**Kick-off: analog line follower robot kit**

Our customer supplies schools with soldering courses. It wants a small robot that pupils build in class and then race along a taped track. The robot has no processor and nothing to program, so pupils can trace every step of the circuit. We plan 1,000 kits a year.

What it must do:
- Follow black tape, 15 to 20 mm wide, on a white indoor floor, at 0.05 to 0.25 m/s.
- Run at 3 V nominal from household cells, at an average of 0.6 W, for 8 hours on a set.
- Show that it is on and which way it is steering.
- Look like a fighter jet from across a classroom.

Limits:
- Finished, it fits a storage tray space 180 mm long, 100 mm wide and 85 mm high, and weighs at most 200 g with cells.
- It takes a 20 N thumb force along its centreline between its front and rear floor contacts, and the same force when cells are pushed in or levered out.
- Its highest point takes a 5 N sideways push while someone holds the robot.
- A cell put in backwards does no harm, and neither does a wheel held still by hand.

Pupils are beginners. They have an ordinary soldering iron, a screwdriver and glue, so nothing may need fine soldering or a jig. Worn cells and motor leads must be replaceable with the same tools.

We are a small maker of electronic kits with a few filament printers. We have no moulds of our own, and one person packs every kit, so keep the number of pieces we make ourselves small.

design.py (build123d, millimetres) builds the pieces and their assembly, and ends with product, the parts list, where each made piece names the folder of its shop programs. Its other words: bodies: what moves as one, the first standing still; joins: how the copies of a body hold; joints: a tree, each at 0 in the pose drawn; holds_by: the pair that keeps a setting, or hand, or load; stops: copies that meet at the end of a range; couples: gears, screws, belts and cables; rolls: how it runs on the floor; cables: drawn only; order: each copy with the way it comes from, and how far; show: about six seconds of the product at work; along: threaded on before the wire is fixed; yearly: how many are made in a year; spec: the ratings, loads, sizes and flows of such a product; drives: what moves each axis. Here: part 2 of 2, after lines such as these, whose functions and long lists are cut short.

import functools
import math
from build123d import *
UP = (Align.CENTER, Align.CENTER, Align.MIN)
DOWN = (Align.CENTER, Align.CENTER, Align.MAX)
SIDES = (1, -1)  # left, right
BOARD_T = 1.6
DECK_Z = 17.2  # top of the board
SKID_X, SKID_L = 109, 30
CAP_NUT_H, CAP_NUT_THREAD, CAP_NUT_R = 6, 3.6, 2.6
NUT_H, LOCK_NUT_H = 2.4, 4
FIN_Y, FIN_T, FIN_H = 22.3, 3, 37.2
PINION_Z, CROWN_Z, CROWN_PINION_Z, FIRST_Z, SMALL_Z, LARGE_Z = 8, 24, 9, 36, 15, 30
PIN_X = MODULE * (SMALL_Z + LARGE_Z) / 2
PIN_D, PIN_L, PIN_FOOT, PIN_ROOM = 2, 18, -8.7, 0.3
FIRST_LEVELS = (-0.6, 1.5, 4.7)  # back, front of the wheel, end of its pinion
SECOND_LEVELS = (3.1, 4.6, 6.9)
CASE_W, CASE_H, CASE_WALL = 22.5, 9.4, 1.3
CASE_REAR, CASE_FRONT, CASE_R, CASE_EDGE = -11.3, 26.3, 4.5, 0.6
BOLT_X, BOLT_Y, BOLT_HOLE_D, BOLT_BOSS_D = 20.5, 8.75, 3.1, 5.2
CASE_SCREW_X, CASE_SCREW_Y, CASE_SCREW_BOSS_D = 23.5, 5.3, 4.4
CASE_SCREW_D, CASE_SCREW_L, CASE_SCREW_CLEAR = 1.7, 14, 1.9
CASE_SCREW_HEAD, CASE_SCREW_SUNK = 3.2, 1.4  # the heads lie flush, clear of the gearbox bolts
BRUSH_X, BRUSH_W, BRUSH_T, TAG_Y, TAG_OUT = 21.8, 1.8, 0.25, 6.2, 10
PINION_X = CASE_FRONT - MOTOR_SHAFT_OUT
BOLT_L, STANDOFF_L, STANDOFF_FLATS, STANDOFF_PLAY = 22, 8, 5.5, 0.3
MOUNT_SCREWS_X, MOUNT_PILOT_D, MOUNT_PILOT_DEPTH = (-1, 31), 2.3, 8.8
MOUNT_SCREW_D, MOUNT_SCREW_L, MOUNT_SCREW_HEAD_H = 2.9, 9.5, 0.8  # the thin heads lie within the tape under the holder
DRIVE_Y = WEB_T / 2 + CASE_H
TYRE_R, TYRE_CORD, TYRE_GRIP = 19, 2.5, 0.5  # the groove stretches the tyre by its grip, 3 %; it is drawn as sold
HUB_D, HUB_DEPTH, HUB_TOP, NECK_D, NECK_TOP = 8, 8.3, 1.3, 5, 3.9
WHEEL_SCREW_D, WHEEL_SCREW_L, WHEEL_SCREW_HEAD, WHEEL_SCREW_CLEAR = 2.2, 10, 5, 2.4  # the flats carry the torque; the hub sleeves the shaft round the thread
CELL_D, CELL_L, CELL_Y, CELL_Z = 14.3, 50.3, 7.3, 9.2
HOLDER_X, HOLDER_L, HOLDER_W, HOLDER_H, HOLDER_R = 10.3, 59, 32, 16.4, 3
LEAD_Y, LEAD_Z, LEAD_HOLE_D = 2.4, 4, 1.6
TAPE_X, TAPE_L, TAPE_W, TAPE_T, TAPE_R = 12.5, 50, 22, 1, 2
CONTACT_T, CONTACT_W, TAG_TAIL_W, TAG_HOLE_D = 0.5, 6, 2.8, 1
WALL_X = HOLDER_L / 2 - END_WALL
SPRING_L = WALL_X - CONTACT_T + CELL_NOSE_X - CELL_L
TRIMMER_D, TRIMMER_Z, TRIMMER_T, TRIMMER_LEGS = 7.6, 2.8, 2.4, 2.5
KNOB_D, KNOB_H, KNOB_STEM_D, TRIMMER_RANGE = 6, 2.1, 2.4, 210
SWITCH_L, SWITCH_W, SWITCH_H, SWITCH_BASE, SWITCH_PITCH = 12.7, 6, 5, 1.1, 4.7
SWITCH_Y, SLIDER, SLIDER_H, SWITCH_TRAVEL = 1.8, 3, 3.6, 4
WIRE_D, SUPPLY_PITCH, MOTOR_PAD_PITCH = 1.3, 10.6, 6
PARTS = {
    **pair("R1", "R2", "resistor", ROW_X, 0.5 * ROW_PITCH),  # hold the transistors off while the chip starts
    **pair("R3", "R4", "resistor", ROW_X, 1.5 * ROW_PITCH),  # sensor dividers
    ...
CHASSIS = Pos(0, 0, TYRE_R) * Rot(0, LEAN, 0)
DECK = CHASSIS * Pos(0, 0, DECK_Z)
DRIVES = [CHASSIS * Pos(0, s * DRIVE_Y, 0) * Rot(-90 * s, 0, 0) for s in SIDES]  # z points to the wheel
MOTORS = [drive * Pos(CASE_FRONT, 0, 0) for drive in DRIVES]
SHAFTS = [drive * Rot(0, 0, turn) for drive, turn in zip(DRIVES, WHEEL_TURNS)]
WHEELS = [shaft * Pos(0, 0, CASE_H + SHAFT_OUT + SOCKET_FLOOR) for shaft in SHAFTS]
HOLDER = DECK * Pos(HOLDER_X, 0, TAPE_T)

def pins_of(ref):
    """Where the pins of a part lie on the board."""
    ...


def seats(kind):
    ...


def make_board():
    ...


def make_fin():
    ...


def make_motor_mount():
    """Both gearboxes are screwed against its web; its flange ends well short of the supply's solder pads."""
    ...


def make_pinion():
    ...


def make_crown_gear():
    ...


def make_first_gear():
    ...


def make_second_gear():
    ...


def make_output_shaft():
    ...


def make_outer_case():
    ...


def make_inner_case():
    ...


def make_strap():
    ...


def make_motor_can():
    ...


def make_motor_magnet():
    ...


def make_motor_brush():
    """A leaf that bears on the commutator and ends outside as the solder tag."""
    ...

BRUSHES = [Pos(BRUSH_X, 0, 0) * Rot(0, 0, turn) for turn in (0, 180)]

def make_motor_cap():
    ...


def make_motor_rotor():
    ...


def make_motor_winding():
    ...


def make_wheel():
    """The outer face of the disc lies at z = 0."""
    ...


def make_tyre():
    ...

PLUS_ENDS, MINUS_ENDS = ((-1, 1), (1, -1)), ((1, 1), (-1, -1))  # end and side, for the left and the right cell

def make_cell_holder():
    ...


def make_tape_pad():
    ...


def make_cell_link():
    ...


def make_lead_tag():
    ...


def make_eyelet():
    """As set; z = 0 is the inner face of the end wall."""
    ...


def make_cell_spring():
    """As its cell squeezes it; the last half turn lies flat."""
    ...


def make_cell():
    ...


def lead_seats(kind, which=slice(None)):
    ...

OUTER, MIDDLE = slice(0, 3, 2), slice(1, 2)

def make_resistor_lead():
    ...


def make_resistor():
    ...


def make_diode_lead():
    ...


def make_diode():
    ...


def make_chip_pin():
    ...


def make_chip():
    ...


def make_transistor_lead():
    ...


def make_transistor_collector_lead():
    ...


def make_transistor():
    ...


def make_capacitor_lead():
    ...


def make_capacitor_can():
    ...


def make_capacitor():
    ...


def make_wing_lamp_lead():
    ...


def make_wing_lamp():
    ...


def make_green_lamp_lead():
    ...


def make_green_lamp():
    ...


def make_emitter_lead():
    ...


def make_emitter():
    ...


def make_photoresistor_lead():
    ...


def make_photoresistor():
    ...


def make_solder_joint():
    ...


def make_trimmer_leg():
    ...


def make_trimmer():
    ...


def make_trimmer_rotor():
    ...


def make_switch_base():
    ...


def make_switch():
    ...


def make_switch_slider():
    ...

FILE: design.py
# ---------------------------------------------------------------- standard parts


def pan_screw(d, length, head_d, head_h, point):
    with BuildPart() as screw:
        Cylinder(head_d / 2, head_h, align=UP)
        fillet(screw.edges().group_by(Axis.Z)[-1], 0.6 * head_h)
        with Locations(*[Pos(0, 0, head_h) * Rot(0, 0, turn) for turn in (0, 90)]):
            Box(0.55 * head_d, 0.12 * head_d, 0.55 * head_h, align=DOWN, mode=Mode.SUBTRACT)  # cross recess
        Cylinder(d / 2, length, align=DOWN)
        chamfer(screw.edges().group_by(Axis.Z)[0], point)
    return screw.part


def make_skid_screw():
    return pan_screw(3, SKID_L, 5.6, 2.4, 0.35)


def make_gearbox_bolt():
    return pan_screw(3, BOLT_L, 5.6, 2.4, 0.35)


def make_mount_screw():
    return pan_screw(MOUNT_SCREW_D, MOUNT_SCREW_L, 5.5, MOUNT_SCREW_HEAD_H, 1.1)


def make_case_screw():
    return pan_screw(CASE_SCREW_D, CASE_SCREW_L, CASE_SCREW_HEAD, CASE_SCREW_SUNK, 0.65)


def make_wheel_screw():
    return pan_screw(WHEEL_SCREW_D, WHEEL_SCREW_L, WHEEL_SCREW_HEAD, 1.4, 0.8)


def add_hexagon():
    with BuildSketch() as flats:
        RegularPolygon(2.75, 6, major_radius=False)
    extrude(flats.sketch, NUT_H)
    with BuildSketch(Plane.XZ) as turned:
        Polygon((0, 0), (2.7, 0), (3.3, 0.35), (3.3, NUT_H - 0.35), (2.7, NUT_H), (0, NUT_H), align=None)
    revolve(turned.sketch, Axis.Z, mode=Mode.INTERSECT)


def make_nut():
    with BuildPart() as nut:
        add_hexagon()
        Cylinder(2.6, LOCK_NUT_H, align=UP)  # collar with the nylon ring
        fillet(nut.edges().group_by(Axis.Z)[-1], 0.4)
        Hole(1.5)
    return nut.part


def make_cap_nut():
    with BuildPart() as nut:
        add_hexagon()
        Cylinder(CAP_NUT_R, CAP_NUT_H - CAP_NUT_R, align=UP)
        with Locations((0, 0, CAP_NUT_H - CAP_NUT_R)):
            Sphere(CAP_NUT_R)
        Cylinder(1.5, CAP_NUT_THREAD, align=UP, mode=Mode.SUBTRACT)
    return nut.part


def make_standoff():
    with BuildPart() as standoff:
        Cylinder(0.59 * STANDOFF_FLATS, STANDOFF_L, align=UP)
        chamfer(standoff.edges().filter_by(GeomType.CIRCLE), 0.08 * STANDOFF_FLATS)
        with BuildSketch():
            RegularPolygon(STANDOFF_FLATS / 2, 6, major_radius=False, rotation=30)
        extrude(amount=STANDOFF_L, mode=Mode.INTERSECT)
        Hole(1.5)
    return standoff.part


def make_gear_pin():
    with BuildPart() as pin:
        Cylinder(PIN_D / 2, PIN_L, align=UP)
        chamfer(pin.edges().filter_by(GeomType.CIRCLE), 0.2)
    return pin.part


def make_contact_washer():
    with BuildPart() as washer:
        Cylinder(3, CONTACT_T, align=UP)
        Hole(1.35)
    return washer.part


def on_end_wall(end, side, inward=0):
    """A contact's place: x to the left, z from the wall into the holder."""
    return HOLDER * Plane((end * (WALL_X - inward), side * CELL_Y, CELL_Z), (0, 1, 0), (-end, 0, 0)).location


def copies(piece, places):
    return [place * piece for place in places]


FLIP = Rot(180, 0, 0)
SENSORS = ("emitter", "ldr")
SENSOR_PINS = [pin for kind in SENSORS for ref in PARTS if PARTS[ref][0] == kind for pin in pins_of(ref)]
TAG_TURN = math.degrees(math.atan2(CELL_Z - LEAD_Z, CELL_Y - LEAD_Y))

if __name__ == "__main__":
    assembly = Compound(children=[
        DECK * Pos(0, 0, -BOARD_T) * make_board(),  # Board-1
        *copies(make_fin(), [DECK * Pos(0, s * FIN_Y + FIN_T / 2, 0) * Rot(90, 0, 0) for s in SIDES]),  # Fin
        CHASSIS * make_motor_mount(),  # Motor mount-1
        *copies(make_mount_screw(), [DECK * Pos(x, 0, 0) for x in MOUNT_SCREWS_X]),  # Mount screw
        *copies(make_standoff(), [DRIVES[0] * Pos(BOLT_X, s * BOLT_Y, -DRIVE_Y - STANDOFF_L / 2) * Rot(0, 0, 90) for s in SIDES]),  # Standoff
        *copies(make_gearbox_bolt(), [drive * Pos(BOLT_X, s * BOLT_Y, CASE_H) for drive in DRIVES for s in SIDES]),  # Gearbox bolt
        DECK * Pos(SKID_X, 0, -BOARD_T) * FLIP * make_nut(),  # Nut-1
        DECK * Pos(SKID_X, 0, 0) * make_skid_screw(),  # Skid screw-1
        DECK * Pos(SKID_X, 0, CAP_NUT_THREAD - SKID_L) * FLIP * make_cap_nut(),  # Cap nut-1
        *copies(make_outer_case(), DRIVES),  # Outer case
        *copies(make_inner_case(), [drive * FLIP for drive in DRIVES]),  # Inner case
        *copies(make_case_screw(), [drive * Pos(CASE_SCREW_X, s * CASE_SCREW_Y, CASE_H - CASE_SCREW_SUNK) for drive in DRIVES for s in SIDES]),  # Case screw
        *copies(make_gear_pin(), [drive * Pos(PIN_X, 0, PIN_FOOT) for drive in DRIVES]),  # Gear pin
        *copies(make_output_shaft(), SHAFTS),  # Output shaft
        *copies(make_second_gear(), [drive * Pos(PIN_X, 0, 0) for drive in DRIVES]),  # Second gear
        *copies(make_first_gear(), DRIVES),  # First gear
        *copies(make_crown_gear(), [drive * Pos(PIN_X, 0, 0) for drive in DRIVES]),  # Crown gear
        *copies(make_pinion(), [drive * Pos(PINION_X, 0, 0) * Rot(0, 90, 0) for drive in DRIVES]),  # Pinion
        *copies(make_motor_can(), MOTORS),  # Motor can
        *copies(make_motor_cap(), MOTORS),  # Motor cap
        *copies(make_motor_magnet(), [motor * Rot(turn, 0, 0) for motor in MOTORS for turn in (0, 180)]),  # Motor magnet
        *copies(make_motor_brush(), [motor * brush for motor in MOTORS for brush in BRUSHES]),  # Motor brush
        *copies(make_motor_rotor(), MOTORS),  # Motor rotor
        *copies(make_motor_winding(), MOTORS),  # Motor winding
        *copies(make_strap(), DRIVES),  # Strap
        *copies(make_wheel(), WHEELS),  # Wheel
        *copies(make_tyre(), WHEELS),  # Tyre
        *copies(make_wheel_screw(), [wheel * Pos(0, 0, NECK_TOP) for wheel in WHEELS]),  # Wheel screw
        DECK * Pos(TAPE_X, 0, 0) * make_tape_pad(),  # Tape pad-1
        HOLDER * make_cell_holder(),  # Cell holder-1
        on_end_wall(-1, 0) * make_cell_link(),  # Cell link-1
        *copies(make_lead_tag(), [on_end_wall(1, s) * Rot(0, 0, 90 + s * (90 - TAG_TURN)) for s in SIDES]),  # Lead tag
        *copies(make_contact_washer(), [on_end_wall(*end, CONTACT_T) for end in PLUS_ENDS]),  # Contact washer
        *copies(make_cell_spring(), [on_end_wall(*end, CONTACT_T) for end in MINUS_ENDS]),  # Cell spring
        *copies(make_eyelet(), [on_end_wall(*end) for end in PLUS_ENDS + MINUS_ENDS]),  # Eyelet
        *copies(make_cell(), [on_end_wall(*end, CONTACT_T + SPRING_L) for end in MINUS_ENDS]),  # Cell
        *copies(make_resistor(), seats("resistor")),  # Resistor
        *copies(make_resistor_lead(), lead_seats("resistor")),  # Resistor lead
        *copies(make_diode(), seats("diode")),  # Diode
        *copies(make_diode_lead(), lead_seats("diode")),  # Diode lead
        *copies(make_chip(), seats("chip")),  # Comparator
        *copies(make_chip_pin(), lead_seats("chip")),  # Comparator pin
        *copies(make_transistor(), seats("transistor")),  # Transistor
        *copies(make_transistor_lead(), lead_seats("transistor", OUTER)),  # Transistor lead
        *copies(make_transistor_collector_lead(), lead_seats("transistor", MIDDLE)),  # Transistor collector lead
        *copies(make_capacitor(), seats("capacitor")),  # Capacitor
        *copies(make_capacitor_can(), seats("capacitor")),  # Capacitor can
        *copies(make_capacitor_lead(), lead_seats("capacitor")),  # Capacitor lead
        *copies(make_wing_lamp(), seats("wing")),  # Wing LED
        *copies(make_wing_lamp_lead(), lead_seats("wing")),  # Wing LED lead
        *copies(make_green_lamp(), seats("green")),  # Green LED
        *copies(make_green_lamp_lead(), lead_seats("green")),  # Green LED lead
        *copies(make_emitter(), seats("emitter")),  # Sensor LED
        *copies(make_emitter_lead(), lead_seats("emitter")),  # Sensor LED lead
        *copies(make_photoresistor(), seats("ldr")),  # Photoresistor
        *copies(make_photoresistor_lead(), lead_seats("ldr")),  # Photoresistor lead
        *copies(make_solder_joint(), [DECK * Pos(*pin) for pin in SENSOR_PINS]),  # Solder joint
        *copies(make_trimmer(), seats("trimmer")),  # Trimmer
        *copies(make_trimmer_leg(), lead_seats("trimmer")),  # Trimmer leg
        *copies(make_trimmer_rotor(), seats("trimmer")),  # Trimmer rotor
        *copies(make_switch(), seats("switch")),  # Switch
        *copies(make_switch_base(), seats("switch")),  # Switch base
        *copies(make_switch_slider(), seats("switch")),  # Switch slider
    ])


def spot(frame, x=0, y=0, z=0):
    return [round(v, 4) for v in (frame * Pos(x, y, z)).position]


def way(frame, x, y, z):
    return [round(v, 6) for v in ((frame * Pos(x, y, z)).position - frame.position).normalized()]


def named(name, *numbers):
    return [f"{name}-{n}" for n in numbers]


def put(names, frame, x, y, z, travel, **more):
    return {"put": names, "from": way(frame, x, y, z), "travel": travel, **more}


def lead(finish, frame, *points):
    """A stranded wire through points, each with its heading."""
    return {"d": WIRE_D, "finish": finish, "through": [["chassis", spot(frame, *at), way(frame, *heading)] for at, heading in points]}


def unit(name, **parts):
    """The parts of one bought unit: material, finish and grams of each."""
    return {part.replace("_", " "): {"bought": name, "material": m, "finish": f, "grams": g, **dict.fromkeys(words, True)} for part, (m, f, g, *words) in parts.items()}


def screw(name, finish, grams, d, pitch, length):
    return {"bought": name, "material": "steel", "finish": finish, "grams": grams, "threads": [{"male": True, "d": d, "pitch": pitch, "from": [0, 0, 0], "to": [0, 0, -length]}]}


def made(folder, material, finish, **more):
    return {"folder": folder, "material": material, "finish": finish, **more}


NAMES = ("left", "right")
HOLDER_PARTS = ["Cell holder-1", "Cell link-1", *named("Lead tag", 1, 2), *named("Contact washer", 1, 2), *named("Cell spring", 1, 2), *named("Eyelet", 1, 2, 3, 4)]
# kind: the pieces of its body, and those that are soldered to the board with their count
SOLDERED = {
    "resistor": (["Resistor"], {"Resistor lead": 2}),
    "diode": (["Diode"], {"Diode lead": 2}),
    "chip": (["Comparator"], {"Comparator pin": 8}),
    "switch": (["Switch", "Switch slider"], {"Switch base": 1}),
    "trimmer": (["Trimmer", "Trimmer rotor"], {"Trimmer leg": 3}),
    "transistor": (["Transistor"], {"Transistor lead": 2, "Transistor collector lead": 1}),
    "capacitor": (["Capacitor", "Capacitor can"], {"Capacitor lead": 2}),
    "wing": (["Wing LED"], {"Wing LED lead": 2}),
    "green": (["Green LED"], {"Green LED lead": 2}),
    "emitter": (["Sensor LED"], {"Sensor LED lead": 2}),
    "ldr": (["Photoresistor"], {"Photoresistor lead": 2}),
}


def fitted(kind):
    return range(1, len(seats(kind)) + 1)


def leads_of(kind, n):
    return [f"{name}-{(n - 1) * count + k + 1}" for name, count in SOLDERED[kind][1].items() for k in range(count)]


def solder_steps(*kinds, side=1):
    return [put([*[f"{name}-{n}" for name in SOLDERED[kind][0]], *leads_of(kind, n)], DECK, 0, 0, side, 12) for kind in kinds for n in fitted(kind)]


def drive_steps(n):
    """A gearmotor comes whole and gets its two leads on the bench; their other ends go into the wing, which stays open from below."""
    drive = DRIVES[n - 1]
    single = ("Outer case", "Inner case", "Gear pin", "Output shaft", "Second gear", "First gear", "Crown gear", "Pinion", "Motor can", "Motor cap", "Motor rotor", "Motor winding", "Strap")
    gearmotor = [*[f"{part}-{n}" for part in single], *[copy for part in ("Case screw", "Motor magnet", "Motor brush") for copy in named(part, 2 * n - 1, 2 * n)]]
    return [
        put(gearmotor, drive, 0, 0, 1, 50),
        put(named("Gearbox bolt", 2 * n - 1, 2 * n), drive, 0, 0, 1, BOLT_L + 5),
        {"group": f"wheel {n}", "steps": [{"put": named("Wheel", n)}, put(named("Tyre", n), drive, 0, 0, 1, 10)]},
        put([f"@wheel {n}"], drive, 0, 0, 1, 20),
        put(named("Wheel screw", n), drive, 0, 0, 1, 15),
    ]


def motor_leads(n):
    """From the two tags of a motor, in a loose loop under the neck, to the pads on its wing."""
    s = SIDES[n - 1]
    tag_x, tag_y, tag_z = CASE_FRONT + BRUSH_X, s * (DRIVE_Y - TAG_OUT + 0.6), TAG_Y + BRUSH_T / 2
    rear, front = pins_of(f"M{n}")
    upper = [((tag_x, tag_y, tag_z - DECK_Z), (1, 0, 0)), ((60, tag_y, tag_z - DECK_Z), (1, 0, 0)), ((82, s * 10, -8), (0, s, 0.1)), ((71, s * 22, -7), (-1, s, 0))]
    lower = [((tag_x, tag_y, -tag_z - DECK_Z), (1, 0, 0)), ((60, tag_y, -22), (1, 0, 0.25)), ((91, s * 9.5, -12), (0, s, 0.2)), ((78, s * 18.5, -11), (-1, s * 0.5, 0)), ((64, s * 25.5, -10.5), (-1, s * 0.4, 0.2))]
    return [lead("black pvc", DECK, *loop, ((*pad, -BOARD_T), (0, 0, 1)), ((*pad, 0), (0, 0, 1))) for loop, pad in ((upper, front), (lower, rear))]


def supply_leads():
    """From the holder's tags through its front wall, in one loop, to the pads behind the switch."""
    tag_x, out_x, z = HOLDER_X + WALL_X - CONTACT_T, HOLDER_X + HOLDER_L / 2, TAPE_T + LEAD_Z
    plus, minus = pins_of("J1")
    return [
        lead("red pvc", DECK, ((tag_x, -LEAD_Y, z), (1, 0, 0)), ((out_x, -LEAD_Y, z), (1, 0, 0)), ((44, 0.5, 6.8), (0.7, 1, 0.7)), ((47, 5, 9.6), (0.5, 1, 0.1)), ((49.6, 8.5, 6.8), (0.3, 0, -1)), ((49.4, 2, 3.8), (-0.2, -1, 0)), ((*plus, 0.3), (0, 0, -1)), ((*plus, -BOARD_T), (0, 0, -1))),
        lead("black pvc", DECK, ((tag_x, LEAD_Y, z), (1, 0, 0)), ((out_x, LEAD_Y, z), (1, 0, 0)), ((43, 3, 8.5), (0.3, 0.4, 1)), ((44.6, 6.8, 12), (0.4, 1, 0)), ((46.3, 10.2, 8), (0.1, 0, -1)), ((*minus, 0.3), (0, 0, -1)), ((*minus, -BOARD_T), (0, 0, -1))),
    ]


TIN = ("copper", "tin")
SENSOR_LEADS = [wire for kind in SENSORS for n in fitted(kind) for wire in leads_of(kind, n)]
SOLDER_JOINTS = [f"Solder joint-{n}" for n, _ in enumerate(SENSOR_LEADS, 1)]
product = {
    "name": "Analog line follower robot kit",
    "yearly": 1000,
    "pieces": {
        "Board": made("board", "FR4", "black"),
        "Fin": made("fin", "PLA", "#1d2026 plastic"),
        "Motor mount": made("motor_mount", "PETG", "#1d2026 plastic"),
        "Tape pad": made("tape_pad", "foam", "black foam"),
        "Mount screw": screw(f"thin head tapping screw {MOUNT_SCREW_D} x {MOUNT_SCREW_L}, head {MOUNT_SCREW_HEAD_H} high", "zinc steel", 0.5, MOUNT_SCREW_D, -1.3, MOUNT_SCREW_L),
        "Wheel screw": screw(f"washer head tapping screw {WHEEL_SCREW_D} x {WHEEL_SCREW_L}, black", "blackened steel", 0.4, WHEEL_SCREW_D, -1, WHEEL_SCREW_L),
        "Gearbox bolt": screw(f"pan head machine screw M3 x {BOLT_L}, ISO 7045, with a nylon locking patch", "zinc steel", 1.4, 3, 0.5, BOLT_L),
        "Standoff": {"bought": f"hexagon standoff M3 x {STANDOFF_L}, female-female, 5.5 across flats, brass", "material": "brass", "finish": "brass", "grams": 1.4,
                     "threads": [{"male": False, "d": 3, "pitch": 0.5, "from": [0, 0, z], "to": [0, 0, STANDOFF_L / 2]} for z in (0, STANDOFF_L)]},
        "Skid screw": {"bought": f"ISO7045 M3x{SKID_L}"},
        "Nut": {"bought": "ISO10511 M3"},
        "Cap nut": {"bought": "DIN1587 M3"},
        "Wheel": {"bought": "TT motor pulley wheel, 36 across, bore 5.4 with two flats", "material": "ABS", "finish": "#fcc800 plastic", "grams": 3.1},
        "Tyre": {"bought": f"ORING {2 * (TYRE_R - TYRE_CORD):g}x{TYRE_CORD}", "material": "silicone", "finish": "#9c2a1c rubber"},
        "Cell": {"bought": "CELL AA", "finish": "#26262a paint", "grams": 23},
        "Solder joint": {"bought": "lead-free solder Sn99Cu1, as melted", "material": "tin", "finish": "tin", "grams": 0.03},
        **unit("TT gearmotor 1:48 with 130 motor, single shaft, at 3 V 100 rpm, 0.5 A and 0.04 N m stalled",
               Outer_case=("ABS", "#f5d414 plastic", 3.4), Inner_case=("ABS", "#f5d414 plastic", 3.7), Case_screw=("steel", "zinc steel", 0.3), Gear_pin=("steel", "steel", 0.45),
               Output_shaft=("acetal (POM)", "white plastic", 1), Second_gear=("PA6", "white plastic", 0.4), First_gear=("acetal (POM)", "white plastic", 0.8),
               Crown_gear=("PA6", "white plastic", 0.35), Pinion=("acetal (POM)", "white plastic", 0.06), Strap=("TPU", "clear", 0.55, "flexible"),
               Motor_can=("steel", "zinc steel", 5), Motor_cap=("PA6", "#2b2e30 plastic", 0.9), Motor_magnet=("ferrite", "dark grey", 2.2),
               Motor_brush=("phosphor bronze", "brass", 0.05), Motor_rotor=("steel", "steel", 4.3), Motor_winding=("copper", "copper", 2.1)),
        **unit("battery holder 2 x AA, 59 x 32 x 16.4, guarded plus contacts, crimped leads, 3 V",
               Cell_holder=("ABS", "black plastic", 7.5), Cell_link=("brass", "nickel", 0.45), Lead_tag=("brass", "nickel", 0.16), Contact_washer=("steel", "nickel", 0.09),
               Eyelet=("brass", "brass", 0.1), Cell_spring=("spring steel", "nickel", 0.12, "flexible")),
        **unit("metal film resistor 0207, 0.25 W", Resistor=("ceramic", "#2aa3dc paint", 0.1), Resistor_lead=(*TIN, 0.01)),
        **unit("rectifier diode 1N4001, DO-41, 50 V 1 A", Diode=("epoxy", "black plastic", 0.06), Diode_lead=(*TIN, 0.03)),
        **unit("dual op-amp MCP6002 used as a comparator, DIP-8, 1.8 to 6 V", Comparator=("epoxy", "black plastic", 0.35), Comparator_pin=(*TIN, 0.013)),
        **unit("PNP transistor 2SA1300-BL, TO-92, 10 V 2 A, gain 300 or more at 0.5 A", Transistor=("epoxy", "black plastic", 0.13), Transistor_lead=(*TIN, 0.014), Transistor_collector_lead=(*TIN, 0.012)),
        **unit("electrolytic capacitor 100 uF 16 V, 6.3 x 7", Capacitor=("PVC", "#14161f plastic", 0.12), Capacitor_can=("aluminium", "aluminium", 0.3), Capacitor_lead=(*TIN, 0.006)),
        **unit("LED 5 mm, red, diffused, 20 mA", Wing_LED=("epoxy", "#d8281e plastic", 0.2), Wing_LED_lead=(*TIN, 0.018)),
        **unit("LED 5 mm, green, diffused, 20 mA", Green_LED=("epoxy", "#45c565 plastic", 0.2), Green_LED_lead=(*TIN, 0.025)),
        **unit("LED 5 mm, red, clear, 30 mA", Sensor_LED=("epoxy", "#e4e7ea plastic", 0.2), Sensor_LED_lead=(*TIN, 0.028)),
        **unit("photoresistor GL5516, 5 mm, 5 to 10 k at 10 lux", Photoresistor=("ceramic", "#c9867e paint", 0.12), Photoresistor_lead=(*TIN, 0.043)),
        **unit("trimmer potentiometer RM065, 10 k, 0.1 W", Trimmer=("PBT", "#1272c4 plastic", 0.15), Trimmer_leg=("steel", "tin", 0.016), Trimmer_rotor=("PA6", "white plastic", 0.07)),
        **unit("slide switch SPDT, 12.7 x 6, 4 mm travel, 30 V 2 A", Switch=("steel", "blackened steel", 0.6), Switch_base=("phenolic laminate", "#9a5a30 plastic", 0.25), Switch_slider=("POM", "black plastic", 0.15)),
    },
    "bodies": {
        "chassis": ["Board-1"],
        **{f"{side} {body}": parts for n, side in enumerate(NAMES, 1) for body, parts in {
            "wheel": [f"{part}-{n}" for part in ("Output shaft", "Wheel", "Tyre", "Wheel screw")],
            "second gear": named("Second gear", n),
            "first gear": named("First gear", n),
            "crown gear": named("Crown gear", n),
            "rotor": [f"Motor rotor-{n}", f"Pinion-{n}", f"Motor winding-{n}"],
            "trimmer": named("Trimmer rotor", n)}.items()},
        "switch": ["Switch slider-1"],
    },
    "joins": [
        *[[wire, "Board-1", "solder"] for kind in SOLDERED for n in fitted(kind) for wire in leads_of(kind, n)],
        *[join for n in (1, 2) for join in (
            [f"Fin-{n}", "Board-1", "glue"],
            [f"Tyre-{n}", f"Wheel-{n}", "snap"],  # stretched over the rim and held by its own tension
            [f"Cell-{n}", "Cell holder-1", "snap"])],
        *[[joint, wire, "solder"] for joint, wire in zip(SOLDER_JOINTS, SENSOR_LEADS)],
        # The pad is self-adhesive on both faces; no glue is applied
        ["Tape pad-1", "Board-1", "glue"],
        ["Tape pad-1", "Cell holder-1", "glue"],
    ],
    "joints": [
        *[joint for side, drive, trimmer in zip(NAMES, DRIVES, seats("trimmer")) for joint in (
            *[{"name": f"{side} {body}", "type": "hinge", "on": "chassis", "moves": f"{side} {body}", "at": spot(drive, x, 0, z), "axis": [0, 1, 0]}
              for body, x, z in (("wheel", 0, CASE_H), ("second gear", PIN_X, SECOND_LEVELS[1]), ("first gear", 0, FIRST_LEVELS[1]), ("crown gear", PIN_X, 0))],
            {"name": f"{side} rotor", "type": "hinge", "on": "chassis", "moves": f"{side} rotor", "at": spot(drive, CASE_FRONT), "axis": way(drive, 1, 0, 0)})],
        *[{"name": f"{side} trimmer", "type": "hinge", "on": "chassis", "moves": f"{side} trimmer", "at": spot(seat, z=TRIMMER_Z), "axis": way(DECK, 0, 0, 1),
           "range": [-TRIMMER_RANGE / 2, TRIMMER_RANGE / 2], "holds_by": [f"Trimmer rotor-{n}", f"Trimmer-{n}"]} for n, (side, seat) in enumerate(zip(NAMES, seats("trimmer")), 1)],
        {"name": "switch", "type": "slide", "on": "chassis", "moves": "switch", "at": spot(seats("switch")[0], z=SWITCH_H), "axis": [0, -1, 0], "range": [0, SWITCH_TRAVEL], "holds_by": ["Switch slider-1", "Switch-1"]},
    ],
    "stops": [{"joint": "switch", "at": end, "between": ["Switch slider-1", "Switch-1"]} for end in (0, SWITCH_TRAVEL)],
    "couples": [couple for n, (side, s) in enumerate(zip(NAMES, SIDES), 1) for couple in (
        {"follows": f"{side} second gear", "drive": f"{side} wheel", "ratio": -LARGE_Z / SMALL_Z, "between": [f"Second gear-{n}", f"Output shaft-{n}"]},
        {"follows": f"{side} first gear", "drive": f"{side} second gear", "ratio": -LARGE_Z / SMALL_Z, "between": [f"First gear-{n}", f"Second gear-{n}"]},
        {"follows": f"{side} crown gear", "drive": f"{side} first gear", "ratio": -FIRST_Z / CROWN_PINION_Z, "between": [f"Crown gear-{n}", f"First gear-{n}"]},
        {"follows": f"{side} rotor", "drive": f"{side} crown gear", "ratio": s * CROWN_Z / PINION_Z, "between": [f"Pinion-{n}", f"Crown gear-{n}"]})],
    # At 3 V the motor gives 0.0012 N m stalled and 4800 rpm free, through 1:48 at 70 %: 0.04 N m and 100 rpm, or 0.2 m/s at the tyre
    # At stall the cells and the fuse take about 0.3 V of the 3 V, and the saturated transistor 0.1 V.
    "drives": [{"joint": f"{side} wheel", "by": [f"Motor can-{n}", f"Motor rotor-{n}"], "rated": 0.01, "peak": 0.04, "speed": 600} for n, side in enumerate(NAMES, 1)],
    "rolls": {"along": [1, 0, 0], "wheels": [[f"{side} wheel", f"Tyre-{n}"] for n, side in enumerate(NAMES, 1)]},
    # One rail: two AA cells, 3 V down to 2.2 V; red and black lead to J1. The motors start in turn: up to 0.37 A in all on the line, 0.42 A with both on, or 0.5 A stalled.
    # A shorted motor would draw 1.2 A: a resettable fuse F1 that holds 0.5 A and trips at 1 A belongs under the board in the plus lead. It is not among the parts yet and must be chosen anew, to trip well below 0.9 A
    # The slide switch SW1 follows it and cuts everything; it is the robot's only stop.
    # Left motor: Q1 (2 A) by two leads from M1. Right motor: Q2 by two leads from M2. Wire 0.2 mm2, good for 2 A.
    # A diode on each wing, D6 or D7, lies across its motor, with its ring to the transistor; backwards it is a short
    # The red wing lamps only indicate: through 150 ohm they get 6 mA at 3 V and about 2 mA at 2.2 V. The trimmers are set by watching the wheels.
    # The leads end in soldered joints, which are left undrawn under the board
    "cables": [*supply_leads(), *motor_leads(1), *motor_leads(2)],
    "order": [
        {"put": ["Board-1"]},
        *solder_steps("resistor", "diode", "chip", "switch", "trimmer", "transistor", "capacitor", "wing", "green"),
        put(["Skid screw-1"], DECK, 0, 0, 1, SKID_L + 5),
        put(["Nut-1"], DECK, 0, 0, -1, SKID_L + 5),
        put(["Cap nut-1"], DECK, 0, 0, -1, 10),
        *solder_steps(*SENSORS, side=-1),
        put(SOLDER_JOINTS, DECK, 0, 0, 1, 5),
        put(["Motor mount-1"], DECK, 0, 0, -1, 30),
        put(named("Mount screw", 1, 2), DECK, 0, 0, 1, 15),
        put(["Tape pad-1"], DECK, 0, 0, 1, 15),
        put(HOLDER_PARTS, DECK, 0, 0, 1, 25),  # its leads are soldered now, before the motors cover their pads
        put(named("Standoff", 1, 2), CHASSIS, 0, 1, 0, 20),
        *drive_steps(1),
        *drive_steps(2),
        put(named("Fin", 1, 2), DECK, 0, 0, 1, 25),
        *[put(named("Cell", n), DECK, 0, 0, 1, 20) for n in (1, 2)],
    ],
    "show": [
        {"move": {"switch": SWITCH_TRAVEL}, "seconds": 0.5},
        {"light": True, "move": {"left trimmer": 70, "right trimmer": -70}, "seconds": 1},
        {"move": {"roll": 200}, "seconds": 2, "steady": True},
        {"move": {"roll": 400}, "seconds": 2, "steady": True},
        {"light": False, "move": {"switch": 0}, "seconds": 0.5},
    ],
    "spec": {"grams": 160, "volts": 3, "watts": 0.6, "run_hours": 8},
}
